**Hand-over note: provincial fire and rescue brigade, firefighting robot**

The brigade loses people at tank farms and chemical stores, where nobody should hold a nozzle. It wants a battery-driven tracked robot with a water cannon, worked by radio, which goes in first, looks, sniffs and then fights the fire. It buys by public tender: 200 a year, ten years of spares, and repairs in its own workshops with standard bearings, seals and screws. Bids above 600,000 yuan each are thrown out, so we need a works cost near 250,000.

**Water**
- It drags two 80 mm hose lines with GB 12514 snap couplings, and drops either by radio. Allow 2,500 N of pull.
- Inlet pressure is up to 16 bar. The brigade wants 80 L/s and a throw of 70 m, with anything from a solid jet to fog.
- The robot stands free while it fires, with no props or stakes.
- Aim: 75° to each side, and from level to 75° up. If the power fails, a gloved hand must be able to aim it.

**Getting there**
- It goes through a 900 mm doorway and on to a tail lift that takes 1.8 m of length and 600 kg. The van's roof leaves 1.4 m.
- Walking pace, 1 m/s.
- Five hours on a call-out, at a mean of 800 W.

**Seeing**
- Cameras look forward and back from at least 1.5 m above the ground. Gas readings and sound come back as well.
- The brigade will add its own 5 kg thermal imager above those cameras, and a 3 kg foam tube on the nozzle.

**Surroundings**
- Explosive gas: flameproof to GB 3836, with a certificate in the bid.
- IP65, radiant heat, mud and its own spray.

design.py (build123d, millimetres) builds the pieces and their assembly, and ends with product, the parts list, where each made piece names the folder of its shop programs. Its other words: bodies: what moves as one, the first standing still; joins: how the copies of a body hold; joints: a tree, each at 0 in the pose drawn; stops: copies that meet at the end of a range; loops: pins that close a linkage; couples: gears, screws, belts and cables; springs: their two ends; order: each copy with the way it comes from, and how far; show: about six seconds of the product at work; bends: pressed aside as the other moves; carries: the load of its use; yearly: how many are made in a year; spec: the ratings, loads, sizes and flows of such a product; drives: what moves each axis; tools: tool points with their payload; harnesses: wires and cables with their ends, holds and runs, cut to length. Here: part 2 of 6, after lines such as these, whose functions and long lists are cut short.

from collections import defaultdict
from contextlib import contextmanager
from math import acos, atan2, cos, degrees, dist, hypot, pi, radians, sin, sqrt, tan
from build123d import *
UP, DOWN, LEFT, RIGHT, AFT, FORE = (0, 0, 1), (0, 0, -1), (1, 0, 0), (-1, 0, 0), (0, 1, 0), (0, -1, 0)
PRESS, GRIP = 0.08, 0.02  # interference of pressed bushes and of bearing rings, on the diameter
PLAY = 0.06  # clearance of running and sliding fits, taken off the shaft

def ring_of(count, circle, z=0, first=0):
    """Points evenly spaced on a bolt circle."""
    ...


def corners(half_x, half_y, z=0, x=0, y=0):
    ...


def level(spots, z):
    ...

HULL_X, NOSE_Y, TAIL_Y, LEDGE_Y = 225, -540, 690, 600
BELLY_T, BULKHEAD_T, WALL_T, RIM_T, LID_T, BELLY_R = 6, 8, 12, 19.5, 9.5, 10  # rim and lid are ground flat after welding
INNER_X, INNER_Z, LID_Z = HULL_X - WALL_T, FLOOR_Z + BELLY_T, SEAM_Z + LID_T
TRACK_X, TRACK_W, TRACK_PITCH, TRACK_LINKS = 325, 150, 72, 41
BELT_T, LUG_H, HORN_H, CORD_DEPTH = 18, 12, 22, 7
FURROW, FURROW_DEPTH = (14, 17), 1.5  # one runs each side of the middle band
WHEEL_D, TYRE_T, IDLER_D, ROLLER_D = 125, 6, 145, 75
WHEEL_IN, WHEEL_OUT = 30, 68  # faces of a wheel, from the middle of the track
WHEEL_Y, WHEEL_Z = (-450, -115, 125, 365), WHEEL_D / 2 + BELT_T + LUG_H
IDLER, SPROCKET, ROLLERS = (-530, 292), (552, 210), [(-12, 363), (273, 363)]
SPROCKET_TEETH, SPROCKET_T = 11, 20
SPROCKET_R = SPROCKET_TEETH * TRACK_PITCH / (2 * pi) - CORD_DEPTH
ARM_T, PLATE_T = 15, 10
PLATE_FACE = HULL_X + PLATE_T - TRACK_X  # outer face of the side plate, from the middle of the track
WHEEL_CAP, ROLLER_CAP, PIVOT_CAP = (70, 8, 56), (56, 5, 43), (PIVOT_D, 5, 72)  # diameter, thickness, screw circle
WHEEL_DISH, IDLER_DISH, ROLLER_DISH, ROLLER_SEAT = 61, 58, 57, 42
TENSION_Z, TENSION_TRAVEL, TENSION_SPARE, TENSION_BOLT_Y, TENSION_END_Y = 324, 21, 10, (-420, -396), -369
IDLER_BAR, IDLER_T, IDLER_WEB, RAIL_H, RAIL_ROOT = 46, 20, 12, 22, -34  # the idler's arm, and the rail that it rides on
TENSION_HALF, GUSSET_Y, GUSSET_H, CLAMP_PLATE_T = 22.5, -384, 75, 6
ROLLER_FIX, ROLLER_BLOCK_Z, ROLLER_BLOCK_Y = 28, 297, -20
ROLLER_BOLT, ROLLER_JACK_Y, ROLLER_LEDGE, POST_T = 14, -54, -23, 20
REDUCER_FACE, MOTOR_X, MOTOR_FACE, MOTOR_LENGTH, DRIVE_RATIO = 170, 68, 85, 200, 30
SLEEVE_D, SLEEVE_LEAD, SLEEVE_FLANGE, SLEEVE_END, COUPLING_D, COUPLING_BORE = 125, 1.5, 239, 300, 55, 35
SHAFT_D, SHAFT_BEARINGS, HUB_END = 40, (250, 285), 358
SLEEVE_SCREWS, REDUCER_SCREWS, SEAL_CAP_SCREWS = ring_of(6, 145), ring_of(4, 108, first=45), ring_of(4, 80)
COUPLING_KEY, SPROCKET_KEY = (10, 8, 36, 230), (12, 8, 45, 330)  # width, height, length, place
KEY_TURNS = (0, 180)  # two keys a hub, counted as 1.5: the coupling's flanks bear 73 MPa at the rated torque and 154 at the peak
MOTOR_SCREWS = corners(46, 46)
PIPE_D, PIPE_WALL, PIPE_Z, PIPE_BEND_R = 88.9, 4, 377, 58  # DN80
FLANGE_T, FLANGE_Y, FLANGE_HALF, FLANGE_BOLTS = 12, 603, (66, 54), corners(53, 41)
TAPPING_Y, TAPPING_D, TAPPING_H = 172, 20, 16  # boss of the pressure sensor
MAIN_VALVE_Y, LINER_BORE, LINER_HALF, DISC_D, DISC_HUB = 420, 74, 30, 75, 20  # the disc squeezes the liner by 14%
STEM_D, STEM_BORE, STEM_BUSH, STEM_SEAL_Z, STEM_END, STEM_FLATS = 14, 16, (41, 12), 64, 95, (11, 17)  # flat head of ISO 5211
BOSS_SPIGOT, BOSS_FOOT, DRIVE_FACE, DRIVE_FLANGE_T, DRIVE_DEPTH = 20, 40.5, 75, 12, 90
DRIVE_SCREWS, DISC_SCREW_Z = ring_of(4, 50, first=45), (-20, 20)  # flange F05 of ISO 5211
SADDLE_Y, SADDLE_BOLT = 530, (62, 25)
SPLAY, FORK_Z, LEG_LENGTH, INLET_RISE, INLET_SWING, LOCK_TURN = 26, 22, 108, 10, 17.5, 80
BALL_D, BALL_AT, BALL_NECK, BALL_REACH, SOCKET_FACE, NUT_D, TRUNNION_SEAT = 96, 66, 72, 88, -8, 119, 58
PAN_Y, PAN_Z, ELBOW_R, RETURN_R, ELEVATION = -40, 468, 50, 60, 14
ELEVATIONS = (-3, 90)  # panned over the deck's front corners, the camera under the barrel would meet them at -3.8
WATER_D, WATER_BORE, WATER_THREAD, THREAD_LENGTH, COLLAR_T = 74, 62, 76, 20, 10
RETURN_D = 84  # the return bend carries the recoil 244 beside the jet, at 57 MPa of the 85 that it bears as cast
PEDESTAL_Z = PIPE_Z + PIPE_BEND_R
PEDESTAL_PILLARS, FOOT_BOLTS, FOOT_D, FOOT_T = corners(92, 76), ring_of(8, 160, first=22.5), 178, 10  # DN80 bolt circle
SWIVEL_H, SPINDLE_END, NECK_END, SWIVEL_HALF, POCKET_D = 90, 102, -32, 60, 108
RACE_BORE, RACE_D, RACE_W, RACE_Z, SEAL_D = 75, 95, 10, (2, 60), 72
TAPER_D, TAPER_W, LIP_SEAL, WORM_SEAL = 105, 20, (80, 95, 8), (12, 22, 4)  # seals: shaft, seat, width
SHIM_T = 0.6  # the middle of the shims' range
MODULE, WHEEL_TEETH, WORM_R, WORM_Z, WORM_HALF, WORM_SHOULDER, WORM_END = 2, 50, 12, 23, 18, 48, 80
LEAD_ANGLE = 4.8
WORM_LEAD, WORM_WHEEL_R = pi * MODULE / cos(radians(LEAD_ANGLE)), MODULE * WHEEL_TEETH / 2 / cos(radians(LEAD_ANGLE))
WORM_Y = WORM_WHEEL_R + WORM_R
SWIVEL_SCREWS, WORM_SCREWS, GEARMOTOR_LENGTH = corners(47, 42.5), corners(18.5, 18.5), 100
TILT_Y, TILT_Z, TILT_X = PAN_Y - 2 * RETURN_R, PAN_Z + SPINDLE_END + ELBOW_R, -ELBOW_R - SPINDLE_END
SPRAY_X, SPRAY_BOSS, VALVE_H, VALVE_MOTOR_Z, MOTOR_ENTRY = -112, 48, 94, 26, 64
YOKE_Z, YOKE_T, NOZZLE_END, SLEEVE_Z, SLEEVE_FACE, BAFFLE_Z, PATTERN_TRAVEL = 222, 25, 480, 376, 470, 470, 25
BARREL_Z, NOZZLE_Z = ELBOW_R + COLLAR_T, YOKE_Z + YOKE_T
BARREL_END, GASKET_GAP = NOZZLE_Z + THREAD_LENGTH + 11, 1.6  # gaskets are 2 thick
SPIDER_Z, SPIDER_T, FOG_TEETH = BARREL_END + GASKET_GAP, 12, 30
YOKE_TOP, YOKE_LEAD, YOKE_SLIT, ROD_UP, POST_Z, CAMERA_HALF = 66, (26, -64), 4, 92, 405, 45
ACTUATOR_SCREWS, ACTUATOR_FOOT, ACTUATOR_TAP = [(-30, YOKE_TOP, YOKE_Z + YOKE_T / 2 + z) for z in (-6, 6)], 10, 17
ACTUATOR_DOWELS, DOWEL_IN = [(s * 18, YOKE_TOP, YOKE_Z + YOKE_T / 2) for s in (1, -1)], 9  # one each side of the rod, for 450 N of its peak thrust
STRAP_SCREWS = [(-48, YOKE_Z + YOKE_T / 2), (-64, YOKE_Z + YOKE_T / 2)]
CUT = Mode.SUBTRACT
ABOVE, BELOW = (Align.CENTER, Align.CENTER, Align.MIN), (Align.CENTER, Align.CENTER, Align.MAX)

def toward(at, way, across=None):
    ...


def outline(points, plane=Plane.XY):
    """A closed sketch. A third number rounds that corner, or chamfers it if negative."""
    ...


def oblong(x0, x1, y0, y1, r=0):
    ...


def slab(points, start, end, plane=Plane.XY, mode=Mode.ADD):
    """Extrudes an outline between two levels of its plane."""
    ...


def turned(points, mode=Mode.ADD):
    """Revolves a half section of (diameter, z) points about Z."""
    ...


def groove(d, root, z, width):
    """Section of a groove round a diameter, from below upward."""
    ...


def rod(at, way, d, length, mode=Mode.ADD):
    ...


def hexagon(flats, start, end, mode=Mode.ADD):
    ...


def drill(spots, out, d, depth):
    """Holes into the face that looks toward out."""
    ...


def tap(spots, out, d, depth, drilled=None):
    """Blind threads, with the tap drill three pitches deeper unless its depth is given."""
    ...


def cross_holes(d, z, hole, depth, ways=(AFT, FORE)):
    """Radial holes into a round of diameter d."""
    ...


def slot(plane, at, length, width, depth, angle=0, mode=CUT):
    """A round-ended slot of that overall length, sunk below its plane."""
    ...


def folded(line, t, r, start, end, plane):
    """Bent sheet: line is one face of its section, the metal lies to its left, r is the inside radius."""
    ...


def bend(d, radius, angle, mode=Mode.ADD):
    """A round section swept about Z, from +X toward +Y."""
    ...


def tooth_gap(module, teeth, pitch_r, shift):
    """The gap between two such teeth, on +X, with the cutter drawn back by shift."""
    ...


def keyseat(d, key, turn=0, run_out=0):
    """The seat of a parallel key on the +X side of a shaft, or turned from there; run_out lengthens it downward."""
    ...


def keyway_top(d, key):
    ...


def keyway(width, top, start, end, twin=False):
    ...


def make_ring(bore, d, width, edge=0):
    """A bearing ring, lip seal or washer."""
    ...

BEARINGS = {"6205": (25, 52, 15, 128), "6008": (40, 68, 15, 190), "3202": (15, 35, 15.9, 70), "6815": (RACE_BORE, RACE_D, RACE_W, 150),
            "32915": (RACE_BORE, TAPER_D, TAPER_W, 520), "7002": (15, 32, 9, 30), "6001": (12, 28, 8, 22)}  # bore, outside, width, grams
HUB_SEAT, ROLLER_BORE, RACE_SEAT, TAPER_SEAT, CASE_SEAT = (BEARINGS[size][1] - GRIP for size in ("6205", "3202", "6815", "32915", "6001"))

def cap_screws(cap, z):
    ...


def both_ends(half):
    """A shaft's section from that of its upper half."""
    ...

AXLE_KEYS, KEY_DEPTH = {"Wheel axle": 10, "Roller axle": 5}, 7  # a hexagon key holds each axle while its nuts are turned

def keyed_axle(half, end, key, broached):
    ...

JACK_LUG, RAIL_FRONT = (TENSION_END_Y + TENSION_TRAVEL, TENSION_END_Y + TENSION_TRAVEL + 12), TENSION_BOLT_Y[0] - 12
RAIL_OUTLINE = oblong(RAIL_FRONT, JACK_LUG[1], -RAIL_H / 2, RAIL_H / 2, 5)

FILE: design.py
def make_tensioner_block():  # the track's inner horns pass 14 above its rail
    with BuildPart() as block:
        slab(oblong(RAIL_FRONT, JACK_LUG[1], -TENSION_HALF, TENSION_HALF), PLATE_FACE, RAIL_ROOT)
        slab(RAIL_OUTLINE, RAIL_ROOT, IDLER_T / 2)
        slab(oblong(RAIL_FRONT, JACK_LUG[0], -RAIL_H, RAIL_H), -IDLER_WEB / 2, IDLER_T / 2, mode=CUT)
        tap([(y, 0, -IDLER_WEB / 2) for y in TENSION_BOLT_Y], UP, 10, 20)
        drill([(JACK_LUG[1], 0, 0)], LEFT, 10, JACK_LUG[1] - JACK_LUG[0])
    return block.part


def make_tensioner_gusset():
    """With the block it is welded all round, throat 5. A knock of 10.6 kN on the idler puts 57 MPa in the seam and 6 kN on each bolt beside it."""
    with BuildPart() as gusset:
        slab([(0, PLATE_FACE), (0, RAIL_ROOT - 6), (-10, RAIL_ROOT - 6), (-GUSSET_H, PLATE_FACE + 10), (-GUSSET_H, PLATE_FACE)], -PLATE_T / 2, PLATE_T / 2, Plane.YZ)
    return gusset.part


def make_clamp_plate():  # it bridges the arm's slot under both screws
    with BuildPart() as plate:
        slab(oblong(TENSION_BOLT_Y[0] - 12, TENSION_BOLT_Y[1] + 12, 0.25 - RAIL_H / 2, RAIL_H / 2 - 0.25, 5), 0, CLAMP_PLATE_T)
        with Locations(*[(y, 0) for y in TENSION_BOLT_Y]):
            Hole(10.5 / 2)
    return plate.part


def make_roller_block():
    with BuildPart() as block:
        slab([(-33, PLATE_FACE), (17, PLATE_FACE), (17, -POST_T / 2), (ROLLER_LEDGE, -POST_T / 2), (ROLLER_LEDGE, POST_T / 2), (-33, POST_T / 2)], -43, 43, Plane.YZ)
        tap([(s * ROLLER_BOLT, 0, -POST_T / 2) for s in (1, -1)], UP, 10, 19)
        tap([(s * ROLLER_FIX, 0, PLATE_FACE) for s in (1, -1)], DOWN, 10, 19)
    return block.part


ROLLER_RACE = (-8.5, 7.4)
POST_OUTLINE = [(-64, -81, 3), (25, -81, 3), (25, 25, 24), (-25, 25, 24), (-25, -49, 6), (-64, -49, 3)]
POST_SLOTS = [(ROLLER_BLOCK_Y + s * ROLLER_BOLT, ROLLER_BLOCK_Z - ROLLERS[0][1]) for s in (1, -1)]


def make_roller_post():
    """Built about the roller's axis."""
    with BuildPart() as post:
        slab(POST_OUTLINE, -POST_T / 2, POST_T / 2)
        Hole(30 / 2)
        drill([(0, 0, POST_T / 2)], UP, ROLLER_BORE, POST_T / 2 - ROLLER_RACE[0])  # seat of a 3202 bearing
        rod((0, 0, ROLLER_RACE[1]), UP, 37, 1.6, CUT)  # groove of a DIN 472 circlip
        for at in POST_SLOTS:
            slot(Plane.XY.offset(POST_T / 2), at, 17, 11, POST_T, 90)
        drill([(ROLLER_JACK_Y, POST_OUTLINE[-1][1], 0)], AFT, 8, 16)
        drill([(ROLLER_JACK_Y, POST_OUTLINE[0][1], 0)], FORE, 9, 16)
    return post.part


def make_roller_axle(broached=True):
    seat, race = ROLLER_SEAT - 3, BEARINGS["3202"][2] / 2
    return keyed_axle([(15, race - 1), (15 - 2 * PLAY, race), (15 - 2 * PLAY, seat, -0.5), (9.5, seat), (9.5, ROLLER_SEAT), (12, ROLLER_SEAT)], ROLLER_SEAT + 12, AXLE_KEYS["Roller axle"], broached)


def make_return_roller():
    nose = BEARINGS["3202"][2] / 2
    with BuildPart() as roller:
        turned([(15, nose, -0.5), (21, nose), (21, WHEEL_IN), (ROLLER_D, WHEEL_IN, -2), (ROLLER_D, ROLLER_DISH + 4, -2), (ROLLER_D - 9, ROLLER_DISH + 4),
                (ROLLER_D - 13, ROLLER_DISH), (30, ROLLER_DISH, -0.5), (30, ROLLER_SEAT), (15, ROLLER_SEAT)])
        tap(cap_screws(ROLLER_CAP, ROLLER_DISH), UP, 4, 9)
    return roller.part


TRACK_WHEELS = [((WHEEL_Y[0], WHEEL_Z), WHEEL_D / 2), ((WHEEL_Y[3], WHEEL_Z), WHEEL_D / 2), (SPROCKET, SPROCKET_R),
                (ROLLERS[1], ROLLER_D / 2), (ROLLERS[0], ROLLER_D / 2), (IDLER, IDLER_D / 2)]


def track_line(depth):
    """The loop round all wheels, that far outside the track's running face."""
    pairs = list(zip(TRACK_WHEELS, TRACK_WHEELS[1:] + TRACK_WHEELS[:1]))
    normals = [atan2(b[1] - a[1], b[0] - a[0]) - acos((ra - rb) / dist(a, b)) for (a, ra), (b, rb) in pairs]
    on = lambda c, r, a: (c[0] + (r + depth) * cos(a), c[1] + (r + depth) * sin(a))
    edges = []
    for (start, end), a, b in zip(pairs, normals, normals[1:] + normals[:1]):
        edges += [Edge.make_line(on(*start, a), on(*end, a)), Edge.make_three_point_arc(on(*end, a), on(*end, a + (b - a) % (2 * pi) / 2), on(*end, b))]
    return edges


def track_links(shift=0):
    """A frame on the cord line at each link: x along the track, y inward. One window lies where the track meets the sprocket."""
    edges = track_line(CORD_DEPTH)
    length, frames = sum(e.length for e in edges), []
    for k in range(TRACK_LINKS):
        run = (sum(e.length for e in edges[:3]) + (k + shift) * length / TRACK_LINKS) % length
        for edge in edges:
            if run <= edge.length:
                break
            run -= edge.length
        frames.append(toward(edge @ (run / edge.length), UP, edge % (run / edge.length)))
    return frames


def make_track():
    half, back, tread = TRACK_W / 2, CORD_DEPTH - BELT_T, CORD_DEPTH - BELT_T - LUG_H
    with BuildPart() as lug:
        slab([(-21, back + 6), (-10, tread), (10, tread), (21, back + 6)], FURROW[1], half)
        slab([(tread, half - 16), (tread, half), (tread + 7, half)], -25, 25, Plane.YZ, CUT)
    with BuildPart() as horns:
        for s in (1, -1):
            slab([(-16, CORD_DEPTH - 3), (16, CORD_DEPTH - 3), (6, CORD_DEPTH + HORN_H), (-6, CORD_DEPTH + HORN_H)], s * 14, s * 26)
    outer, inner, other_lug = Face(Wire(track_line(BELT_T))), Face(Wire(track_line(0))), mirror(lug.part, Plane.XY)
    with BuildPart() as track:
        extrude(outer, half, both=True)
        extrude(outer, FURROW[1], both=True, mode=CUT)
        extrude(Face(Wire(track_line(BELT_T - FURROW_DEPTH))), FURROW[1], both=True)
        extrude(outer, FURROW[0], both=True)
        extrude(inner, half, both=True, mode=CUT)
        for shift, feature in ((0.25, lug.part), (0.75, other_lug), (0.5, horns.part)):
            with Locations(*track_links(shift)):
                add(feature)
        with Locations(*track_links()):
            Box(34, 40, 24, mode=CUT)
        split(bisect_by=Plane.ZX)  # the floor flattens the lugs
    return track.part


# ======== Track drive. Pieces lie along Z, with z = 0 in the middle of the hull.
SPROCKET_HUB_D, SEAL_CAP_T = 70, 10


def make_sprocket():
    with BuildPart() as sprocket:
        with BuildSketch():
            Circle(SPROCKET_R)
            with PolarLocations(SPROCKET_R, SPROCKET_TEETH):
                add(outline([(-3, -15), (14, -7, 4), (14, 7, 4), (-3, 15)]))
            with PolarLocations(78, 6):
                add(outline([(-20, -12, 8), (18, -26, 8), (18, 26, 8), (-20, 12, 8)]), mode=CUT)
            Circle(SPROCKET_HUB_D / 2 + 0.15, mode=CUT)
        extrude(amount=SPROCKET_T / 2, both=True)
    return sprocket.part


def make_sprocket_hub():
    back = TRACK_X - SPROCKET_T / 2
    with BuildPart() as hub:
        turned([(SHAFT_D, SLEEVE_END, -0.5), (48.5, SLEEVE_END), (48.5, SLEEVE_END + 1), (55, SLEEVE_END + 1, -0.5), (55, back),
                (SPROCKET_HUB_D, back), (SPROCKET_HUB_D, HUB_END, -3), (SHAFT_D, HUB_END, -0.5)])
        keyway(SPROCKET_KEY[0], keyway_top(SHAFT_D, SPROCKET_KEY), SLEEVE_END, HUB_END, twin=True)
    return hub.part


def make_end_plate():
    return make_ring(13, 56, 6)


def make_sprocket_shaft():
    inner, outer = SHAFT_BEARINGS
    collar, seat = inner + BEARINGS["6008"][2], SHAFT_D + GRIP
    with BuildPart() as shaft:
        turned([(0, 212), (COUPLING_BORE + GRIP, 212, -1), (COUPLING_BORE + GRIP, inner), (seat, inner, -0.5), (seat, collar), (47, collar), (47, outer),
                (seat, outer), (seat, outer + 14), (SHAFT_D - PLAY, outer + 15), (SHAFT_D - PLAY, HUB_END - 1, -1), (0, HUB_END - 1)])
        for turn in KEY_TURNS:
            keyseat(COUPLING_BORE + GRIP, COUPLING_KEY, turn, COUPLING_KEY[0])
            keyseat(SHAFT_D, SPROCKET_KEY, turn)
        tap([(0, 0, HUB_END - 1)], UP, 12, 24)
    return shaft.part


def make_race_spacer():
    return make_ring(61, 67.8, SHAFT_BEARINGS[1] - SHAFT_BEARINGS[0] - BEARINGS["6008"][2], 0.5)


def make_drive_coupling():  # its skin is the inner face of the flame path
    start, end, d = REDUCER_FACE + 6, SHAFT_BEARINGS[0], COUPLING_D - 0.2
    with BuildPart() as coupling:
        turned([(COUPLING_BORE, start, -1), (d, start, -1), (d, end - 2), (47, end - 2), (47, end), (COUPLING_BORE, end, -1)])
        keyway(COUPLING_KEY[0], keyway_top(COUPLING_BORE, COUPLING_KEY), start, end, twin=True)
    return coupling.part


def make_stepped_sleeve():
    seat, d = SHAFT_BEARINGS[0], SLEEVE_D - PLAY
    with BuildPart() as sleeve:
        turned([(80, REDUCER_FACE, -1), (d, REDUCER_FACE, -1), *groove(d, 120.3, HULL_X - WALL_T / 2, 4), (d, HULL_X), (160, HULL_X), (160, SLEEVE_FLANGE, -1), (92, SLEEVE_FLANGE),
                (92, SLEEVE_END, -0.5), (68, SLEEVE_END, -0.5), (68, seat), (COUPLING_D, seat, -1), (COUPLING_D, seat - 40, -1), (80, seat - 40)])
        drill(level(SLEEVE_SCREWS, SLEEVE_FLANGE), UP, 9, SLEEVE_FLANGE - HULL_X)
        drill(level(REDUCER_SCREWS, SLEEVE_FLANGE), UP, 9, SLEEVE_FLANGE - REDUCER_FACE)
        tap(level(SEAL_CAP_SCREWS, SLEEVE_END), UP, 5, 10)
    return sleeve.part


def make_seal_cap():
    with BuildPart() as cap:
        turned([(60, 0), (92, 0), (92, SEAL_CAP_T, -1), (68, SEAL_CAP_T, -0.5), (68, 2), (60, 2)])
        drill(level(SEAL_CAP_SCREWS, SEAL_CAP_T), UP, 5.5, SEAL_CAP_T)
    return cap.part


# The reducer's input looks along its +X
def make_reducer_case():
    with BuildPart() as case:
        slab(oblong(-60, 60, -60, 60, -10), MOTOR_X - 60, MOTOR_X + 58)
        turned([(0, MOTOR_X + 58), (122, MOTOR_X + 58), (122, REDUCER_FACE), (79.95, REDUCER_FACE), (79.95, REDUCER_FACE + 4), (0, REDUCER_FACE + 4)])
        slab(oblong(-56, 56, MOTOR_X - 56, MOTOR_X + 56, 6), 60, MOTOR_FACE, Plane.YZ)
        drill([(0, 0, REDUCER_FACE + 4)], UP, 45.1, REDUCER_FACE - MOTOR_X + 30)
        rod((0, 0, MOTOR_X + 62), UP, 80.2, 20, CUT)
        drill([(MOTOR_FACE, 0, MOTOR_X)], LEFT, 36.1, MOTOR_FACE)
        drill([(MOTOR_FACE, 0, MOTOR_X)], LEFT, 95, 5)
        drill(level(REDUCER_SCREWS, REDUCER_FACE), UP, 8, 16)
        drill([(MOTOR_FACE, u, MOTOR_X + v) for u, v, _ in MOTOR_SCREWS], LEFT, 8, 18)
    return case.part


def make_reducer_output():
    with BuildPart() as shaft:
        turned([(0, MOTOR_X - 25), (45, MOTOR_X - 25), (45, MOTOR_X + 62.1), (80, MOTOR_X + 62.1), (80, MOTOR_X + 81.9), (45, MOTOR_X + 81.9), (45, REDUCER_FACE + 5.5),
                (COUPLING_BORE, REDUCER_FACE + 5.5), (COUPLING_BORE, REDUCER_FACE + 40, -1), (0, REDUCER_FACE + 40)])
        slab(oblong(-COUPLING_BORE / 2 - 3, COUPLING_BORE / 2 + 3, -COUPLING_KEY[0] / 2, COUPLING_KEY[0] / 2), REDUCER_FACE + 7, REDUCER_FACE + 39)  # two square-ended keys
    return shaft.part


def make_reducer_input():
    with BuildPart() as hub:
        turned([(0, -61), (36, -61), (36, -8), (19, -8), (19, -42), (0, -42)])
        keyway(6, 12.2, -42, -8)
    return hub.part


def make_drive_motor():
    with BuildPart() as motor:
        slab(oblong(-55, 55, -55, 55, 6), 0, 12)
        slab(oblong(-55, 55, -55, 55, -29), 12, MOTOR_LENGTH - 28)
        rod((0, 0, MOTOR_LENGTH - 28), UP, 86, 28)  # encoder cap, behind the brake
        rod((0, 0, 0), DOWN, 94.95, 4)
        slab(oblong(-22, 22, 55, 75), 60, 140)  # terminal box
        drill(level(MOTOR_SCREWS, 12), UP, 9, 12)
        drill([(0, 0, -4)], DOWN, 20.1, 180)
        rod((0, 0, 20), UP, 61, 105, CUT)
        sockets("Drive motor")
    return motor.part


def make_drive_rotor():
    with BuildPart() as rotor:
        turned([(0, -40), (19, -40, -1), (19, -6), (20, -6), (20, 20.1), (60, 20.1), (60, 124.9), (20, 124.9), (20, 175), (0, 175)])
        slot(Plane.YZ.offset(12), (0, -24), 28, 6, 6, 90, Mode.ADD)
    return rotor.part


# ======== Pipework
def make_main_pipe():
    with BuildPart() as pipe:
        turned(oblong(PIPE_D - 2 * PIPE_WALL, PIPE_D, 0, FLANGE_Y - PAN_Y - PIPE_BEND_R))
        cross_holes(PIPE_D, TAPPING_Y - PAN_Y - PIPE_BEND_R, TAPPING_D, 2 * PIPE_WALL, [RIGHT])
        cross_holes(PIPE_D, MAIN_VALVE_Y - PAN_Y - PIPE_BEND_R, BOSS_SPIGOT, 2 * PIPE_WALL, (LEFT, RIGHT))
    return pipe.part


def make_sensor_boss(bore=12):
    return make_ring(bore, TAPPING_D - 0.1, TAPPING_H, 0.5)


# A wafer valve has no room over the lid, so the main valve is a butterfly built into the pipe. Its stem lies along Z and the pipe along Y.
def valve_boss_blank(flange):
    spigot, crown, neck = BOSS_SPIGOT - 0.1, PIPE_D / 2, DRIVE_FACE - DRIVE_FLANGE_T
    end = [(28, neck), (65, neck), (65, DRIVE_FACE, -1), (0, DRIVE_FACE)] if flange else [(28, 66, -1), (0, 66)]
    with BuildPart() as blank:
        turned([(0, BOSS_FOOT), (spigot, BOSS_FOOT), (spigot, crown), (28, crown), *end])
    return blank.part


def make_valve_neck():
    blank = valve_boss_blank(True)
    with BuildPart() as neck:
        add(blank)
        with Locations((0, 0, DRIVE_FACE)):
            CounterSinkHole(STEM_BORE / 2, STEM_BORE / 2 + 1, counter_sink_angle=90)
        drill(level(DRIVE_SCREWS, DRIVE_FACE), UP, 6, DRIVE_FLANGE_T)
    return neck.part


def make_valve_boss():
    blank = valve_boss_blank(False)
    with BuildPart() as boss:
        add(blank)
        drill([(0, 0, BOSS_FOOT)], DOWN, STEM_BORE, 18)
    return boss.part


LINER_INSIDE = [(LINER_BORE + 4, LINER_HALF), (LINER_BORE, LINER_HALF - 12), (LINER_BORE, -LINER_HALF)]


def make_valve_liner():
    with BuildPart() as liner:
        turned([(PIPE_D - 2 * PIPE_WALL, -LINER_HALF), (PIPE_D - 2 * PIPE_WALL, LINER_HALF), *LINER_INSIDE])
        cross_holes(PIPE_D, 0, STEM_D - PLAY, 12, (LEFT, RIGHT))
    return liner.part


def valve_disc_blank(d):
    """A lens with a spherical rim, which faces along Z."""
    half = [(-40, 2), (-8, DISC_HUB / 2, 10), (8, DISC_HUB / 2, 10), (40, 2)]
    with BuildPart() as blank:
        slab(half + [(y, -z, *r) for y, z, *r in half[::-1]], -40, 40, Plane.YZ)
        Sphere(d / 2, rotation=(0, 0, 90), mode=Mode.INTERSECT)
    return blank.part


def make_valve_disc():
    blank = valve_disc_blank(DISC_D)
    with BuildPart() as flap:
        add(blank)
        drill([(DISC_D / 2, 0, 0)], LEFT, STEM_D, DISC_D)
        drill([(x, 0, DISC_HUB / 2) for x in DISC_SCREW_Z], UP, 6.4, DISC_HUB / 2)
    return flap.part


def valve_stem_blank():
    d, collar, end = STEM_D - PLAY, STEM_BORE - PLAY, sum(STEM_BUSH) + 1
    with BuildPart() as blank:
        turned([(0, -end), (d, -end, -1), (d, end + 2), (collar, end + 2), *groove(collar, 12.7, STEM_SEAL_Z, 2.8), (collar, DRIVE_FACE - 1), (d, DRIVE_FACE - 1), (d, STEM_END, -1), (0, STEM_END)])
    return blank.part


def make_valve_stem():
    (flats, length), blank = STEM_FLATS, valve_stem_blank()
    with BuildPart() as stem:
        add(blank)
        for s in (1, -1):
            slab(oblong(-STEM_D, STEM_D, s * flats / 2, s * STEM_D), STEM_END - length, STEM_END, mode=CUT)
        drill([(0, STEM_D / 2, z) for z in DISC_SCREW_Z], AFT, 6, STEM_D)
    return stem.part


def make_valve_actuator():
    with BuildPart() as case:
        slab(oblong(-44, 44, -120, 50, 10), 0, DRIVE_DEPTH)
        turned([(0, 0), (26.1, 0), (26.1, 24), (36, 24), (36, 34), (0, 34)], CUT)
        drill(level(DRIVE_SCREWS, DRIVE_DEPTH), UP, 6.6, DRIVE_DEPTH)
        sockets("Valve actuator")
    return case.part


def make_valve_actuator_hub():
    depth = STEM_END - DRIVE_FACE + 2
    with BuildPart() as hub:
        turned([(STEM_D + 0.1, 4), (26, 4), (26, 24.1), (35.8, 24.1), (35.8, 33.9), (0, 33.9), (0, depth), (STEM_D + 0.1, depth)])
        for s in (1, -1):
            slab(oblong(-6, 6, s * STEM_FLATS[0] / 2, s * 8), 4, depth)
    return hub.part


RISER_BORE, GATE_Y, GATE_PAD = 77, 7, 0.5


def gate_pad(at, length=GATE_PAD, pull=UP):
    """What is left where a casting's gate is milled off."""
    slab([(0, -6.5), (6, -5.5), (6, 5.5), (0, 6.5), (-6, 5.5), (-6, -5.5)], -4, length, Plane(at, x_dir=pull, z_dir=LEFT))


def make_riser_bend():
    with BuildPart() as elbow:
        bend(PIPE_D, PIPE_BEND_R, 90)
        gate_pad((PIPE_BEND_R + PIPE_D / 2, GATE_Y))
        bend(RISER_BORE, PIPE_BEND_R, 90, CUT)
    return elbow.part


def make_pedestal_plate():
    x, y, _ = PEDESTAL_PILLARS[0]
    with BuildPart() as plate:
        slab(oblong(-x - 16, x + 16, -y - 16, y + 16, 14), 0, FLANGE_T)
        Hole(SEAL_D / 2)
        with Locations(*FOOT_BOLTS):
            Hole(8 / 2)
        with Locations(*level(PEDESTAL_PILLARS, FLANGE_T)):
            CounterSinkHole(9 / 2, 17.92 / 2, counter_sink_angle=90)
    return plate.part


def flange_outline():
    return oblong(-FLANGE_HALF[0], FLANGE_HALF[0], -FLANGE_HALF[1], FLANGE_HALF[1], 12)


def make_pipe_flange():
    with BuildPart() as flange:
        slab(flange_outline(), -FLANGE_T, 0)
        Hole(PIPE_D / 2 - PIPE_WALL)
        with Locations(*FLANGE_BOLTS):
            Hole(10 / 2)
    return flange.part


def make_pipe_saddle():
    with BuildPart() as saddle:
        folded([(0, 34), (0, 0), (40, 0)], 2, 2, 30, 78, Plane.YZ)
        drill([(0, 0, PIPE_Z - LID_Z)], FORE, PIPE_D + 0.2, 2)
        drill([(*SADDLE_BOLT, 2)], UP, 9, 2)
    return saddle.part


def leg(s):
    """The frame of one leg of the manifold, at the fork."""
    return Pos(0, 0, FORK_Z) * Rot(0, s * SPLAY, 0)


def manifold_branches(trunk, tip, start, mode):
    """Trunk, which tapers above the fork, and straight legs."""
    rod((0, 0, start), UP, trunk, FORK_Z + 12 - start, mode)
    with Locations((0, 0, FORK_Z + 12)):
        Cone(trunk / 2, trunk / 2 - 14, 30, align=ABOVE, mode=mode)
    for s in (1, -1):
        with Locations(leg(s) * Pos(0, 0, 8) * Rot(0, 0, 90 + 90 * s)):
            Cylinder(tip / 2, LEG_LENGTH - 8, align=ABOVE, mode=mode)


MANIFOLD_SKIN, MANIFOLD_BORE = (98, 78), (82, WATER_BORE)  # trunk, leg
BOLT_SEATS, BOLT_SEAT_D = corners(70, 55), 63
FACE_SEAL = (92, 2.3)  # recess of an 86 x 3 O-ring


def manifold_flange(stock):
    """Drafted both ways from the parting, in the plane of the legs."""
    x, y = FLANGE_HALF
    slab([(x, 0), (x - 1.2, y, 12), (1.2 - x, y, 12), (-x, 0), (1.2 - x, -y, 12), (x - 1.2, -y, 12)], -3, FLANGE_T + 2)
    back = [(-y, -stock), (0, -1.2 - stock), (y, -stock)] if stock else [(-y, 0), (y, 0)]
    slab([*back, (y, FLANGE_T + 0.6), (0, FLANGE_T + 1.8), (-y, FLANGE_T + 0.6)], -x, x, Plane.YZ, Mode.INTERSECT)


def make_manifold():
    with BuildPart() as fork:
        manifold_flange(0)
        gate_pad((FLANGE_HALF[0], 0, GATE_Y), pull=AFT)
        manifold_branches(*MANIFOLD_SKIN, 0, Mode.ADD)
        manifold_branches(*MANIFOLD_BORE, 0, CUT)
        drill([(0, 0, 0)], DOWN, *FACE_SEAL)
        drill(FLANGE_BOLTS, DOWN, 11, FLANGE_T)
        drill(level(BOLT_SEATS, FLANGE_T + 3), UP, BOLT_SEAT_D, 3)
    return fork.part


# Waterway threads, the spray branch and the screws of the wheel caps are set with thread sealant
def male_end(shoulder, d=WATER_THREAD, bore=WATER_BORE):
    """Section of a threaded spigot with its relief, from a shoulder upward."""
    return [(d - 3, shoulder), (d - 3, shoulder + 4), (d, shoulder + 4), (d, shoulder + THREAD_LENGTH, -1.5), (bore, shoulder + THREAD_LENGTH)]


def female_end(mouth):
    """Section of the socket for it, from the gasket's seat down to the mouth."""
    floor = mouth + THREAD_LENGTH + GASKET_GAP
    return [(SEAL_D, floor), (SEAL_D, floor - 1.2), (WATER_THREAD + 1, floor - 1.2), (WATER_THREAD + 1, mouth + 17), (WATER_THREAD, mouth + 17), (WATER_THREAD, mouth)]


def spanner_holes(d, z, ways=(LEFT, RIGHT)):  # for a DIN 1810 B hook spanner
    cross_holes(d, z, 6, 3.5, ways)


def lock_hole(d, thread_d, z):  # a set screw from below locks the thread
    cross_holes(d, z, 5, (d - thread_d) / 2 + 1, [FORE])


LOCK_IN = 7  # from a socket's mouth to its set screw
COLLAR_OUTSIDE, CHECK_D, CHECK_Z = [(WATER_BORE, 0), (84, 0), (96, COLLAR_T - 3), (96, COLLAR_T)], 66, 4


def make_threaded_collar():
    with BuildPart() as collar:
        turned([*COLLAR_OUTSIDE, *male_end(COLLAR_T)])
    return collar.part


def make_inlet_collar():
    """The check valve lies between its shoulder and the socket's gasket."""
    with BuildPart() as collar:
        turned([*COLLAR_OUTSIDE, *male_end(COLLAR_T, bore=CHECK_D), (CHECK_D, CHECK_Z), (WATER_BORE, CHECK_Z)])
    return collar.part


def make_joint_gasket():
    return make_ring(WATER_BORE + 1, SEAL_D, 2)

# Socket, nut and tube of an inlet are built about the middle of its ball.
BALL_SEAL_D, BALL_SEAL_Z, NUT_MOUTH = 97.3, SOCKET_FACE - 5, SOCKET_FACE - 17  # the seat follows the ball at 0.1 on both sides of the groove


def ball_seat():
    Sphere(BALL_D / 2 + 0.1, mode=CUT)


def make_inlet_socket():
    mouth, face = -BALL_AT, SOCKET_FACE
    with BuildPart() as socket:
        turned([(92, mouth, -1), (92, mouth + 14), (88, mouth + 14), (88, mouth + 24), (92, mouth + 24), (114, face - 25, 6), (114, face - 20), (107, face - 20), (107, face - 16),
                (110, face - 16), (110, face, -1), (WATER_BORE, face), *groove(WATER_BORE, BALL_SEAL_D, BALL_SEAL_Z, 4)[::-1], (WATER_BORE, mouth + THREAD_LENGTH + GASKET_GAP), *female_end(mouth)])
        ball_seat()
        spanner_holes(92, mouth + LOCK_IN)
        lock_hole(92, WATER_THREAD, mouth + LOCK_IN)
    return socket.part


def make_socket_nut():
    """It is screwed hard home. Its trunnions lie level because the collar is tacked to the manifold with this socket and nut on it, marked as a set."""
    face = SOCKET_FACE
    with BuildPart() as nut:
        turned([(110, NUT_MOUTH), (NUT_D, NUT_MOUTH, -1), (NUT_D, 11, 6), (100, 21), (89, 21), (89, 0), (BALL_D + 0.2, 0), (BALL_D + 0.2, face), (111, face), (111, face - 4), (110, face - 4)])
        ball_seat()
        cross_holes(NUT_D, 0, 18, NUT_D / 2 - TRUNNION_SEAT, (LEFT, RIGHT))
        cross_holes(NUT_D, 0, 10, 14, (LEFT, RIGHT))
        spanner_holes(NUT_D, 0, (AFT, FORE))
        lock_hole(NUT_D, 110, NUT_MOUTH + LOCK_IN)
    return nut.part


def make_ball_tube():
    with BuildPart() as tube:
        Sphere(BALL_D / 2, rotation=(0, 0, 90))
        turned([(0, 0), (BALL_NECK, 0), (BALL_NECK, 50), (80, 50), (80, BALL_REACH - THREAD_LENGTH), *male_end(BALL_REACH - THREAD_LENGTH, bore=0)])
        turned([(0, -BALL_D), (BALL_D, -BALL_D), (BALL_D, -30), (70, -30), (WATER_BORE, -10), (WATER_BORE, BALL_REACH), (0, BALL_REACH)], CUT)
        cross_holes(BALL_D, 0, 7.5, 9, (LEFT, RIGHT))
        spanner_holes(80, 59)
    return tube.part


def make_trunnion_screw():
    """Its pin lets the ball swing up and down only; the hose turns in its coupling."""
    with BuildPart() as screw:
        turned([(0, -18), (7, -18, -0.5), (7, -9.5), (10, -9.5), (10, 0), (16, 0), (16, 6, -1), (0, 6)])
        hexagon(7, 1.5, 6, CUT)
    return screw.part


def make_hose_coupling():  # GB 12514 snap coupling for 80 mm hose
    with BuildPart() as coupling:
        turned([(WATER_THREAD, 0), (92, 0, -2), (92, 12), (108, 12, -2), (108, 28), (104, 28), (104, 32), (112, 32, -1), (112, 58, -3), (88, 58, -2), (88, 28),
                (WATER_BORE, 28), (WATER_BORE, THREAD_LENGTH + GASKET_GAP), (WATER_THREAD, THREAD_LENGTH + GASKET_GAP)])
        slab(oblong(50, 66, -24, 24, 3), 10, 56)  # release lock
        slab(oblong(60, 82, -10, 10, 3), 10, 30)
        rod((60, 0, 36), LEFT, 38, 30)
        sockets("Hose coupling")
    return coupling.part


def make_check_valve():
    with BuildPart() as valve:
        turned(oblong(CHECK_D - 5, CHECK_D - 0.1, 0, COLLAR_T + THREAD_LENGTH - CHECK_Z))
        slab([(-1.5, 2), (1.5, 2), (4, 24), (-4, 24)], -31, 31, Plane.XZ)
    return valve.part


# ======== Swivels. Water flows along +Z, the housing's open face is z = 0
WHEEL_KEY = (6, 6, 18, WORM_Z)
SEAT_Z, SEAL_Z, SEAL_FLOOR, SEAL_NOSE, BARREL_SEAL_Z = -7, -12, -18, SEAL_D - 0.15, BARREL_END - 4.5
COVER_INSIDE = [(POCKET_D - PLAY, 0), (POCKET_D - PLAY, RACE_Z[0] + RACE_W - 1, -1), (RACE_SEAT, RACE_Z[0] + RACE_W - 1, -0.5), (RACE_SEAT, RACE_Z[0] - SHIM_T),
                (89, RACE_Z[0] - SHIM_T), (89, -7.5), (SEAL_D, -7.5, -1), (SEAL_D, SEAL_FLOOR), (WATER_BORE, SEAL_FLOOR)]
FOOT_BASE = PEDESTAL_Z + FLANGE_T - PAN_Z
WEEP_D, WEEP_Z = 4, -5  # lets out what passes the O-ring before it reaches the bearings


def make_monitor_foot():
    with BuildPart() as foot:
        turned([(SEAL_D, FOOT_BASE + FACE_SEAL[1]), (FACE_SEAL[0], FOOT_BASE + FACE_SEAL[1]), (FACE_SEAL[0], FOOT_BASE), (FOOT_D, FOOT_BASE), (FOOT_D, FOOT_BASE + FOOT_T, -1),
                (138, FOOT_BASE + FOOT_T), (138, 0), *COVER_INSIDE[:-2]])
        drill(level(FOOT_BOLTS, FOOT_BASE + FOOT_T), UP, 9, FOOT_T)
        tap(SWIVEL_SCREWS, UP, 6, 14)
        cross_holes(138, WEEP_Z, WEEP_D, 26, [RIGHT])
    return foot.part


def make_tilt_cover():
    with BuildPart() as cover:
        turned([(WATER_BORE, NECK_END), (RETURN_D, NECK_END), (RETURN_D, NECK_END + 6), (98, -12), (140, -12, -2), (140, 0), *COVER_INSIDE])
        drill(SWIVEL_SCREWS, UP, 6.6, 12)
        cross_holes(140, WEEP_Z, WEEP_D, 27, [RIGHT])
    return cover.part


def worm_face(s):
    """The frame on the housing's side where the worm comes out."""
    return toward((s * SWIVEL_HALF, WORM_Y, WORM_Z), (s, 0, 0), FORE)


def swivel_bores():
    drill([(0, 0, 0)], DOWN, POCKET_D, RACE_Z[1])
    drill([(0, 0, 0)], DOWN, TAPER_SEAT, RACE_Z[1] + TAPER_W)
    drill([(0, 0, 0)], DOWN, LIP_SEAL[1], SWIVEL_H)
    drill([GREASE_POINT], AFT, 8, 12)
    drill([worm_face(1).position], LEFT, 30, 2 * SWIVEL_HALF)
    for s in (1, -1):
        drill([worm_face(s).position], (s, 0, 0), 32, SWIVEL_HALF - WORM_SHOULDER)
        tap([(worm_face(s) * Pos(p)).position for p in WORM_SCREWS], (s, 0, 0), 4, 9)


PAN_OUTLINE = oblong(-SWIVEL_HALF, SWIVEL_HALF, -84, 86, 6)
TILT_OUTLINE = [(-70, -70, 69), (70, -70, 69), (70, 26, 12), (SWIVEL_HALF, 34, 11), (SWIVEL_HALF, 86, 4), (-SWIVEL_HALF, 86, 4), (-SWIVEL_HALF, 34, 11), (-70, 26, 12)]
PAN_SCREW_SEAT, PAN_STOPS = 49, [(s * 54, 19, SWIVEL_H) for s in (1, -1)]  # their heads stop the conduit eye
PAN_BEVEL, GREASE_POINT = (28, 35), (0, 86, WORM_Z)  # the sloping brow: its depth and angle
STOP_R, STOP_LUG_T, STOP_PAST = 61, 24, 16.7  # the tilt's stop screws meet the stop lug half a degree past each end of its range
TILT_STOPS = [(-STOP_R * cos(radians(a)), STOP_R * sin(radians(a)), SWIVEL_H) for a in (ELEVATIONS[0] - STOP_PAST, ELEVATIONS[1] + STOP_PAST)]


def make_pan_housing():
    front, (depth, angle) = PAN_OUTLINE[0][1], PAN_BEVEL
    with BuildPart() as housing:
        slab(PAN_OUTLINE, 0, SWIVEL_H)
        chamfer(housing.edges().group_by(Axis.Z)[-1], 2)
        slab([(front, SWIVEL_H - depth * tan(radians(angle))), (front + depth, SWIVEL_H), (front, SWIVEL_H)], -SWIVEL_HALF, SWIVEL_HALF, Plane.YZ, CUT)
        swivel_bores()
        tap(PAN_STOPS, UP, 6, 14)
        with Locations(*level(SWIVEL_SCREWS, SWIVEL_H)):
            CounterBoreHole(6.6 / 2, 11 / 2, SWIVEL_H - PAN_SCREW_SEAT)
    return housing.part


def make_tilt_housing():
    with BuildPart() as housing:
        slab(TILT_OUTLINE, 0, SWIVEL_H)
        chamfer(housing.edges().group_by(Axis.Z)[-1], 2)
        swivel_bores()
        tap(SWIVEL_SCREWS, DOWN, 6, 15)
        tap(TILT_STOPS, UP, 6, 14)
    return housing.part


def make_stop_lug():  # drawn in radius and height on the tilt's spindle; the stalled drive bends it at 41 MPa beside its weld
    edge, foot = WATER_D / 2, SWIVEL_H + 2
    with BuildPart() as lug:
        slab([(edge - 3, foot + 6), (edge, foot + 6), (edge + 6, foot), (STOP_R + 6, foot, 2), (STOP_R + 6, foot + 10, 4), (edge, foot + 18), (edge - 3, foot + 18)],
             -STOP_LUG_T / 2, STOP_LUG_T / 2)
        rod((0, foot, 0), AFT, WATER_D, 20, CUT)  # its foot follows the spindle
        rod((0, SPINDLE_END, 0), AFT, WATER_D + 0.8, 20, CUT)  # and clears the elbow, which bends away
    return lug.part


def seal_groove(z):
    """For a 68 x 2.5 O-ring."""
    return groove(SEAL_NOSE, 68, z, 3.4)


WHEEL_FACE, WHEEL_HUB, BACKLASH = 12, 22, 0.2
HOB_R, THROAT_R, WHEEL_RIM = WORM_R + 1.25 * MODULE, WORM_R - MODULE, 2 * WORM_WHEEL_R + 3 * MODULE


def make_swivel_spindle():
    shoulder, end, land = RACE_Z[1] + TAPER_W, SPINDLE_END, LIP_SEAL[0]
    with BuildPart() as tube:
        turned([(WATER_BORE, -17), (SEAL_NOSE, -17, -1), *seal_groove(SEAL_Z),
                (SEAL_NOSE, SEAT_Z), (RACE_BORE, SEAT_Z, -0.5), (RACE_BORE, -0.65), (72, -0.65), (72, RACE_Z[0]), (RACE_BORE, RACE_Z[0]),
                (RACE_BORE, shoulder), (land, shoulder, -0.5), (land, end - 10), (WATER_D, end - 5), (WATER_D, end), (WATER_BORE, end)])
        keyseat(RACE_BORE, WHEEL_KEY)
    return tube.part


def make_swivel_spacer():
    return make_ring(RACE_BORE + 0.2, 83, RACE_Z[1] - WORM_Z - WHEEL_HUB / 2 - SHIM_T, 0.5)


def throat(z, radius=HOB_R):
    """How far a circle round the worm draws back, z from the wheel's middle."""
    return radius - sqrt(radius ** 2 - z ** 2)


def worm_wheel_blank():
    hub = WHEEL_HUB / 2
    with BuildPart() as blank:
        turned(both_ends([(WHEEL_RIM, WHEEL_FACE / 2), (86, WHEEL_FACE / 2), (86, hub - 1), (81, hub - 1), (81, hub), (RACE_BORE + PLAY, hub, -0.5)]))
    return blank.part


def make_worm_wheel():
    """A hob of the worm's size is plunged in, so the teeth wrap the worm and touch it along a line: 330 MPa at the rated torque, 420 at the peak."""
    levels = [(WHEEL_FACE / 2 + 0.2) * k / 3 for k in range(-3, 4)]
    gap = loft([Pos(0, 0, z) * Rot(0, 0, degrees(z * tan(radians(LEAD_ANGLE)) / WORM_WHEEL_R)) * tooth_gap(MODULE, WHEEL_TEETH, WORM_WHEEL_R, throat(z)) for z in levels])
    blank = worm_wheel_blank()
    with BuildPart() as gear:
        add(blank)
        Torus(WORM_Y, THROAT_R, mode=CUT)
        with PolarLocations(0, WHEEL_TEETH, 180 / WHEEL_TEETH):
            add(gap, mode=CUT)
        keyway(WHEEL_KEY[0], keyway_top(RACE_BORE, WHEEL_KEY), -20, 20)
    return gear.part


WORM_ROOT, WORM_TIP, WORM_GAP, WORM_FLAT, WORM_JOURNAL = WORM_R - 1.25 * MODULE, WORM_R + MODULE, 1.4, (5, 16), (15 + GRIP / 2, 10)


def worm_blank():
    d, end = WORM_JOURNAL[0], WORM_SHOULDER + WORM_JOURNAL[1]
    with BuildPart() as blank:
        turned(both_ends([(2 * WORM_TIP, WORM_HALF, -1), (18.5, WORM_HALF), (18.5, WORM_SHOULDER), (d, WORM_SHOULDER), (d, end, -0.5),
                          (12 - PLAY / 2, end), (12 - PLAY / 2, WORM_END, -0.5), (0, WORM_END)]))
    return blank.part


def make_worm():
    """One start, right-handed; a groove crosses +X at z = 0."""
    out = WORM_TIP + 0.5
    wide = WORM_GAP / 2 + (out - WORM_ROOT) * tan(radians(20))
    section = outline([(WORM_ROOT, -WORM_GAP / 2), (out, -wide), (out, wide), (WORM_ROOT, WORM_GAP / 2)], Plane.XZ)
    groove, blank = sweep(section, Helix(WORM_LEAD, WORM_LEAD, WORM_R), is_frenet=True), worm_blank()
    with BuildPart() as worm:
        add(blank)
        for k in range(-4, 4):
            add(Pos(0, 0, (k + 0.25) * WORM_LEAD) * Rot(0, 0, 90) * groove, mode=CUT)
        for s in (1, -1):
            slab(oblong(-7, -WORM_FLAT[0], -7, 7), s * (WORM_END - WORM_FLAT[1]), s * WORM_END, mode=CUT)
    return worm.part


WORM_FLANGE, WORM_SEAL_Z, CAP_SPIGOT = oblong(-23, 23, -23, 23, 4), -1.5, 3 - SHIM_T


def make_worm_cap():
    with BuildPart() as cap:
        slab(WORM_FLANGE, 0, 4)
        turned([(26, -CAP_SPIGOT), (32 - PLAY, -CAP_SPIGOT, -0.5), (32 - PLAY, 0), (0, 0), (0, WORM_SEAL_Z), (26, WORM_SEAL_Z)])
        drill([(0, 0, WORM_SEAL_Z)], DOWN, *WORM_SEAL[1:])
        Hole(13 / 2)
        with Locations(*WORM_SCREWS):
            Hole(4.5 / 2)
    return cap.part


KNOB_D, KNOB_T, KNOB_Z, KNOB_LOBES = 64, 12, 9, 6


def make_hand_knob():  # a star that a gloved hand turns with 4 N m
    with BuildPart() as knob:
        with BuildSketch() as star:
            Circle(KNOB_D / 2)
            with PolarLocations(KNOB_D / 2, KNOB_LOBES):
                Circle(10, mode=CUT)
            fillet([v for v in star.vertices() if hypot(v.X, v.Y) > KNOB_D / 2 - 1], 4)
            Circle(12 / 2, mode=CUT)
        extrude(amount=KNOB_T)
        cross_holes(KNOB_D, KNOB_T / 2, 5, KNOB_D / 2, [RIGHT])
    return knob.part


def make_swivel_motor():
    with BuildPart() as motor:
        slab(WORM_FLANGE, 0, 4)
        turned([(26, -3), (31.95, -3), (31.95, 0), (42, 0), (42, 44), (40, 44), (40, 47), (44, 47), (44, GEARMOTOR_LENGTH, -3), (0, GEARMOTOR_LENGTH),
                (0, 34), (26, 34), (26, 26), (20.1, 26), (20.1, 0), (26, 0)])
        drill([(0, 0, 4)], UP, 20.1, 4)
        drill(level(WORM_SCREWS, 4), UP, 4.5, 4)
        sockets("Swivel motor")
    return motor.part


def make_swivel_motor_shaft():
    with BuildPart() as shaft:
        turned([(12, 5), (20, 5), (20, 26.1), (25.8, 26.1), (25.8, 33.9), (0, 33.9), (0, 21), (12, 21)])
        slab(oblong(-7, -WORM_FLAT[0], -5, 5), 5, 21)
    return shaft.part


def make_elbow():
    with BuildPart() as elbow:
        bend(WATER_D, ELBOW_R, 90)
        gate_pad((ELBOW_R + WATER_D / 2, GATE_Y))
        bend(WATER_BORE, ELBOW_R, 90, CUT)
    return elbow.part


RETURN_RUN = SPINDLE_END - NECK_END
SPRAY_AT = (RETURN_R, TILT_X + NECK_END - SPRAY_X, SPRAY_BOSS)


def return_way(d, end_d, mode=Mode.ADD):
    """The bend, and the run that tapers from it to the elbow."""
    bend(d, RETURN_R, 180, mode)
    run = Plane((RETURN_R, 0, 0), x_dir=UP, z_dir=LEFT)
    taper = [(d / 2, RETURN_RUN - 40), (end_d / 2, RETURN_RUN - 16)] * (d != end_d)
    revolve(outline([(0, 0), (d / 2, 0), *taper, (end_d / 2, RETURN_RUN), (0, RETURN_RUN)], run), Axis(run.origin, FORE), mode=mode)


def spray_boss():
    with Locations((*SPRAY_AT[:2], 20)):
        Cone(20, 18, SPRAY_BOSS - 20, align=ABOVE)


def make_return_bend():
    with BuildPart() as casting:
        return_way(RETURN_D, WATER_D)
        spray_boss()
        gate_pad((RETURN_R + WATER_D / 2, GATE_Y - RETURN_RUN))
        return_way(WATER_BORE, WATER_BORE, CUT)
        drill([SPRAY_AT], UP, 20, 30)
    return casting.part


def make_spray_valve():
    with BuildPart() as valve:
        turned([(0, -12), (20, -12), (20, 0), (32, 0), (32, 22), (50, 30, 8), (50, 56, 8), (34, 64), (34, VALVE_H), (0, VALVE_H)])
        hexagon(34, 0, 12)
        rod((0, 0, 46), AFT, 36, 52)
        slab(oblong(-24, 24, 52, 112, 8), VALVE_MOTOR_Z, 76)  # its motor, which passes over the tilt housing as the valve is screwed in
        drill([(0, 0, VALVE_H)], UP, 20, 15)
        drill([(0, 0, VALVE_H)], UP, 13, VALVE_H + 12)
        sockets("Spray valve")
    return valve.part


SPRAY_H, SPRAY_JET = 116, (4, 32)
SPRAY_JETS = ring_of(4, 13, SPRAY_H)


def make_spray_nozzle():
    with BuildPart() as nozzle:
        turned([(12, -12), (20, -12, -1), (20, -3), (17.5, -3), (17.5, 0), (46, 0, -3), (46, 22), (54, 22), (54, 25), (50, 25), (50, 86, -1), (44, 86), (44, SPRAY_H, -1), (0, SPRAY_H), (0, 98.2), (12, 96)])
        tap([(0, 0, SPRAY_H)], UP, 6, 11)
        drill(SPRAY_JETS, UP, *SPRAY_JET)
        with Locations(*level(SPRAY_JETS, SPRAY_H - SPRAY_JET[1])):
            Cone(0, SPRAY_JET[0] / 2, 0.3 * SPRAY_JET[0], align=BELOW, mode=CUT)
    return nozzle.part


def make_spray_deflector():
    with BuildPart() as cap:
        turned([(0, -9), (6, -9, -0.5), (6, -2), (4.6, -2), (4.6, 0), (9, 0), (9, 3), (58, 6), (64, 10), (64, 18, -2), (40, 22), (0, 22)])
    return cap.part


# ======== Barrel and nozzle, along Z from the tilt axis; +Y is their top.
FLUTES, FLUTE_D, FLUTE_R, FLUTE_LENGTH = 12, 10, 51, 28  # the grip by which the barrel is screwed on


def barrel_blank():
    with BuildPart() as barrel:
        turned([(94, BARREL_Z, -1), (98, BARREL_Z + 30), (98, 118), (88, 118), (88, 128), (102, 128), (102, 140), (90, 140), (90, 168), (104, 168), (104, 182),
                (96, 182), (96, YOKE_Z, -1), (80 - PLAY, YOKE_Z), (80 - PLAY, NOZZLE_Z - 1, -0.5), (WATER_THREAD - 3, NOZZLE_Z - 1), *male_end(NOZZLE_Z, bore=SEAL_NOSE)[1:],
                *seal_groove(BARREL_SEAL_Z), (SEAL_NOSE, BARREL_END, -0.5), (WATER_BORE, BARREL_END),
                (WATER_BORE, BARREL_Z + THREAD_LENGTH + GASKET_GAP), *female_end(BARREL_Z)])
    return barrel.part


def make_barrel():
    blank = barrel_blank()
    with BuildPart() as barrel:
        add(blank)
        drill(ring_of(FLUTES, 2 * FLUTE_R, BARREL_Z, 180 / FLUTES), DOWN, FLUTE_D, FLUTE_LENGTH)
        spanner_holes(98, 104)
        lock_hole(96, WATER_THREAD, BARREL_Z + LOCK_IN)
    return barrel.part


YOKE_OUTLINE = [(-CAMERA_HALF, -72, 3), (CAMERA_HALF, -72, 3), (CAMERA_HALF, -36, 11), (55, -22, 20), (55, 30, 30), (40, YOKE_TOP, 3), (-40, YOKE_TOP, 3), (-55, 30, 30), (-55, -22, 20), (-CAMERA_HALF, -36, 11)]


def make_nozzle_yoke():
    """Set level once the barrel is home, then held by two bolts and the nozzle; it carries the actuator above and the camera below."""
    with BuildPart() as yoke:
        slab(YOKE_OUTLINE, YOKE_Z, NOZZLE_Z)
        drill([(0, 0, NOZZLE_Z)], UP, 80, YOKE_T)
        cross_holes(110, YOKE_Z + YOKE_T / 2, 8, 16, (LEFT, RIGHT))
        tap(ACTUATOR_SCREWS, AFT, 6, ACTUATOR_TAP)
        drill(ACTUATOR_DOWELS, AFT, 5, DOWEL_IN + 3)
        tap(BRACKET_SCREWS, DOWN, 5, 12)
        drill([(*YOKE_LEAD, NOZZLE_Z)], UP, THIN_CABLE, YOKE_T)  # the actuator's lead is pressed in through the slit
        slab(oblong(YOKE_LEAD[0] - YOKE_SLIT / 2, YOKE_LEAD[0] + YOKE_SLIT / 2, YOKE_OUTLINE[0][1], YOKE_LEAD[1]), YOKE_Z, NOZZLE_Z, mode=CUT)
        for s in (1, -1):
            tap([(s * CAMERA_HALF, *p) for p in STRAP_SCREWS], (s, 0, 0), 5, 11)
    return yoke.part


SLEEVE_SEAL_Z, SLEEVE_SEAL_D, NOZZLE_D = 428, 104.3, 100  # the O-ring lies in the sleeve, ahead of its tapped holes
LAND_D, LAND_LEAD, LAND_LEAD_ANGLE = NOZZLE_D - 0.5, 5, 17  # the O-ring rides up a rounded cone onto one unbroken land
GUIDE_RING, GUIDE_RING_Z = (LAND_D + PLAY, LAND_D + 3, 4), (380.5, 447)  # they lie in the sleeve too, and slide on that land


def make_nozzle_body():
    """Its mouth and the baffle leave 1,870 mm2, which passes 81 L/s at 1.0 MPa, in a cone of 120 degrees."""
    floor, socket = SPIDER_Z + SPIDER_T, female_end(NOZZLE_Z)[2:]
    lead_in = [(SEAL_D, socket[0][1] + 3), (SEAL_D + 2.2, socket[0][1])]  # 20 degrees, for the barrel's O-ring
    tip = LAND_D - 2 * LAND_LEAD * tan(radians(LAND_LEAD_ANGLE))
    with BuildPart() as body:
        turned([(110, NOZZLE_Z, -2), (110, 292, -2), (LAND_D, 292), (LAND_D, NOZZLE_END - LAND_LEAD, 2),
                (tip, NOZZLE_END, 0.5), (94, NOZZLE_END), (76, NOZZLE_END - 5), (66, NOZZLE_END - 16), (66, floor),
                (SEAL_D, floor), *lead_in, *socket])
        spanner_holes(110, 278)
        lock_hole(110, WATER_THREAD, NOZZLE_Z + LOCK_IN)
    return body.part


def make_stem_spider():
    with BuildPart() as spider:
        with BuildSketch():
            Circle(SEAL_D / 2 - 0.15)
            Circle(WATER_BORE / 2, mode=CUT)
            Circle(11)
            with PolarLocations(20, 3):
                Rectangle(24, 6)
            Circle(12.1 / 2, mode=CUT)
        extrude(amount=SPIDER_T)
    return spider.part


BAFFLE_T = 26


def make_baffle_stem():
    start, end = SPIDER_Z + SPIDER_T, BAFFLE_Z + BAFFLE_T
    with BuildPart() as stem:
        turned([(0, SPIDER_Z - 19), (12, SPIDER_Z - 19, -1), *groove(12, 9.5, SPIDER_Z + 3.5, 3), (12, start), (18, start), (18, BAFFLE_Z), (12, BAFFLE_Z),
                *groove(12, 9.5, end - 3.5, 3), (12, end + 19, -1), (4, end + 19), (4, end + 14), (0, end + 14)])
    return stem.part


def make_baffle():
    with BuildPart() as baffle:
        turned([(12.1, 0, -0.6), (30, 0), (76, 15), (76, BAFFLE_T, -1.5), (12.1, BAFFLE_T)])
    return baffle.part


POST_SEAT, RING_D, RING_SCREW_Z, NIPPLE_Z = 60, 136, -5.5, SLEEVE_Z + 12
RING_SCREWS = ring_of(3, 1, first=30)  # the ways that the bumper ring's set screws look


def make_pattern_sleeve():
    rear, front = (groove(NOZZLE_D, GUIDE_RING[1], z, GUIDE_RING[2] + 0.2)[::-1] for z in GUIDE_RING_Z)
    with BuildPart() as sleeve:
        turned([(NOZZLE_D, SLEEVE_Z, -1.5), (122, SLEEVE_Z, -2), (122, SLEEVE_FACE - 24), (RING_D - 0.15, SLEEVE_FACE - 14),
                *groove(RING_D - 0.15, RING_D - 4, SLEEVE_FACE + RING_SCREW_Z, 5.2), (RING_D - 0.15, SLEEVE_FACE, -0.5), (NOZZLE_D, SLEEVE_FACE),
                *front, *groove(NOZZLE_D, SLEEVE_SEAL_D, SLEEVE_SEAL_Z, 4)[::-1], *rear])
        slab(oblong(-20, 20, POST_SEAT, 70), POST_Z - 10, POST_Z + 10, mode=CUT)
        drill([(0, POST_SEAT, POST_Z)], AFT, 8, 12)
        slab(oblong(-20, 20, -70, -POST_SEAT), NIPPLE_Z - 8, NIPPLE_Z + 8, mode=CUT)
        drill([(0, -POST_SEAT, NIPPLE_Z)], FORE, 8, 12)
    return sleeve.part


TOOTH_RING_H, TOOTH_H, TOOTH_GAP = 22, 9, 5


def make_tooth_ring():
    with BuildPart() as ring:
        turned([(NOZZLE_D + 1, 0), (132, 0), (132, 5), (124, 5), (124, TOOTH_RING_H), (114, TOOTH_RING_H), (NOZZLE_D + 1, 10)])
        with Locations((0, 0, TOOTH_RING_H)):
            with PolarLocations(56, FOG_TEETH):
                Box(20, TOOTH_GAP, TOOTH_H, align=BELOW, mode=CUT)
    return ring.part


def make_bumper_ring():
    with BuildPart() as ring:
        turned([(RING_D, -12, -1), (152, -12, 3), *groove(152, 150, 6, 2), (152, 20, 5), (130, 20), (124.3, 12), (124.3, 5), (RING_D, 5)])
        for way in RING_SCREWS:
            drill([ring_screw(way)], way, 5, 9)
    return ring.part


def ring_screw(way):
    return Vector(way) * 152 + Vector(0, 0, RING_SCREW_Z)


def make_grease_nipple():
    with BuildPart() as nipple:
        hexagon(9, 0, 3)
        turned([(0, -6), (8, -6), (8, 0), (7, 0), (7, 4), (4.5, 6), (6.5, 8), (4, 10), (0, 10)])
    return nipple.part


def make_sleeve_post():
    top = ROD_UP - POST_SEAT
    with BuildPart() as post:
        turned([(0, -9.7), (8, -9.7, -0.6), (8, -2), (6.2, -2), (6.2, 0), (16, 0), (16, top - 6, -2), (8, top - 6), (8, top + 3), (6.2, top + 3), (6.2, top + 5.5), (8, top + 5.5), (8, top + 15, -0.6), (0, top + 15)])
    return post.part


def make_nozzle_actuator():
    with BuildPart() as case:
        slab(oblong(-38, 36, YOKE_TOP, YOKE_TOP + ACTUATOR_FOOT), YOKE_Z, NOZZLE_Z)
        slab(oblong(-20, 72, YOKE_TOP + 4, 2 * ROD_UP - YOKE_TOP - 2, 20), YOKE_Z, YOKE_Z + 62)
        rod((0, ROD_UP, YOKE_Z + 62), UP, 28, 84)
        with Locations((49, ROD_UP, YOKE_Z + 62)):
            Cylinder(21, 30, align=ABOVE)
            Cylinder(19, 134, align=ABOVE)
        chamfer(case.edges().group_by(Axis.Z)[-1], 2)
        rod(ACTUATOR_GLAND, ACTUATOR_LEAD, 18, 22)  # foot of its socket
        rod((0, ROD_UP, 300), UP, 14.1, 68, CUT)
        drill([(x, y + ACTUATOR_FOOT, z) for x, y, z in ACTUATOR_SCREWS], AFT, 6.6, ACTUATOR_FOOT)
        drill(ACTUATOR_DOWELS[:1], FORE, 5.03, 8)
        slot(Plane(ACTUATOR_DOWELS[1], x_dir=LEFT, z_dir=FORE), (0, 0), 6, 5.03, 8)
        sockets("Nozzle actuator")
    return case.part


ACTUATOR_GLAND, ACTUATOR_LEAD = Vector(49, ROD_UP, 396), Vector(0.8, -0.6, -0.2).normalized()
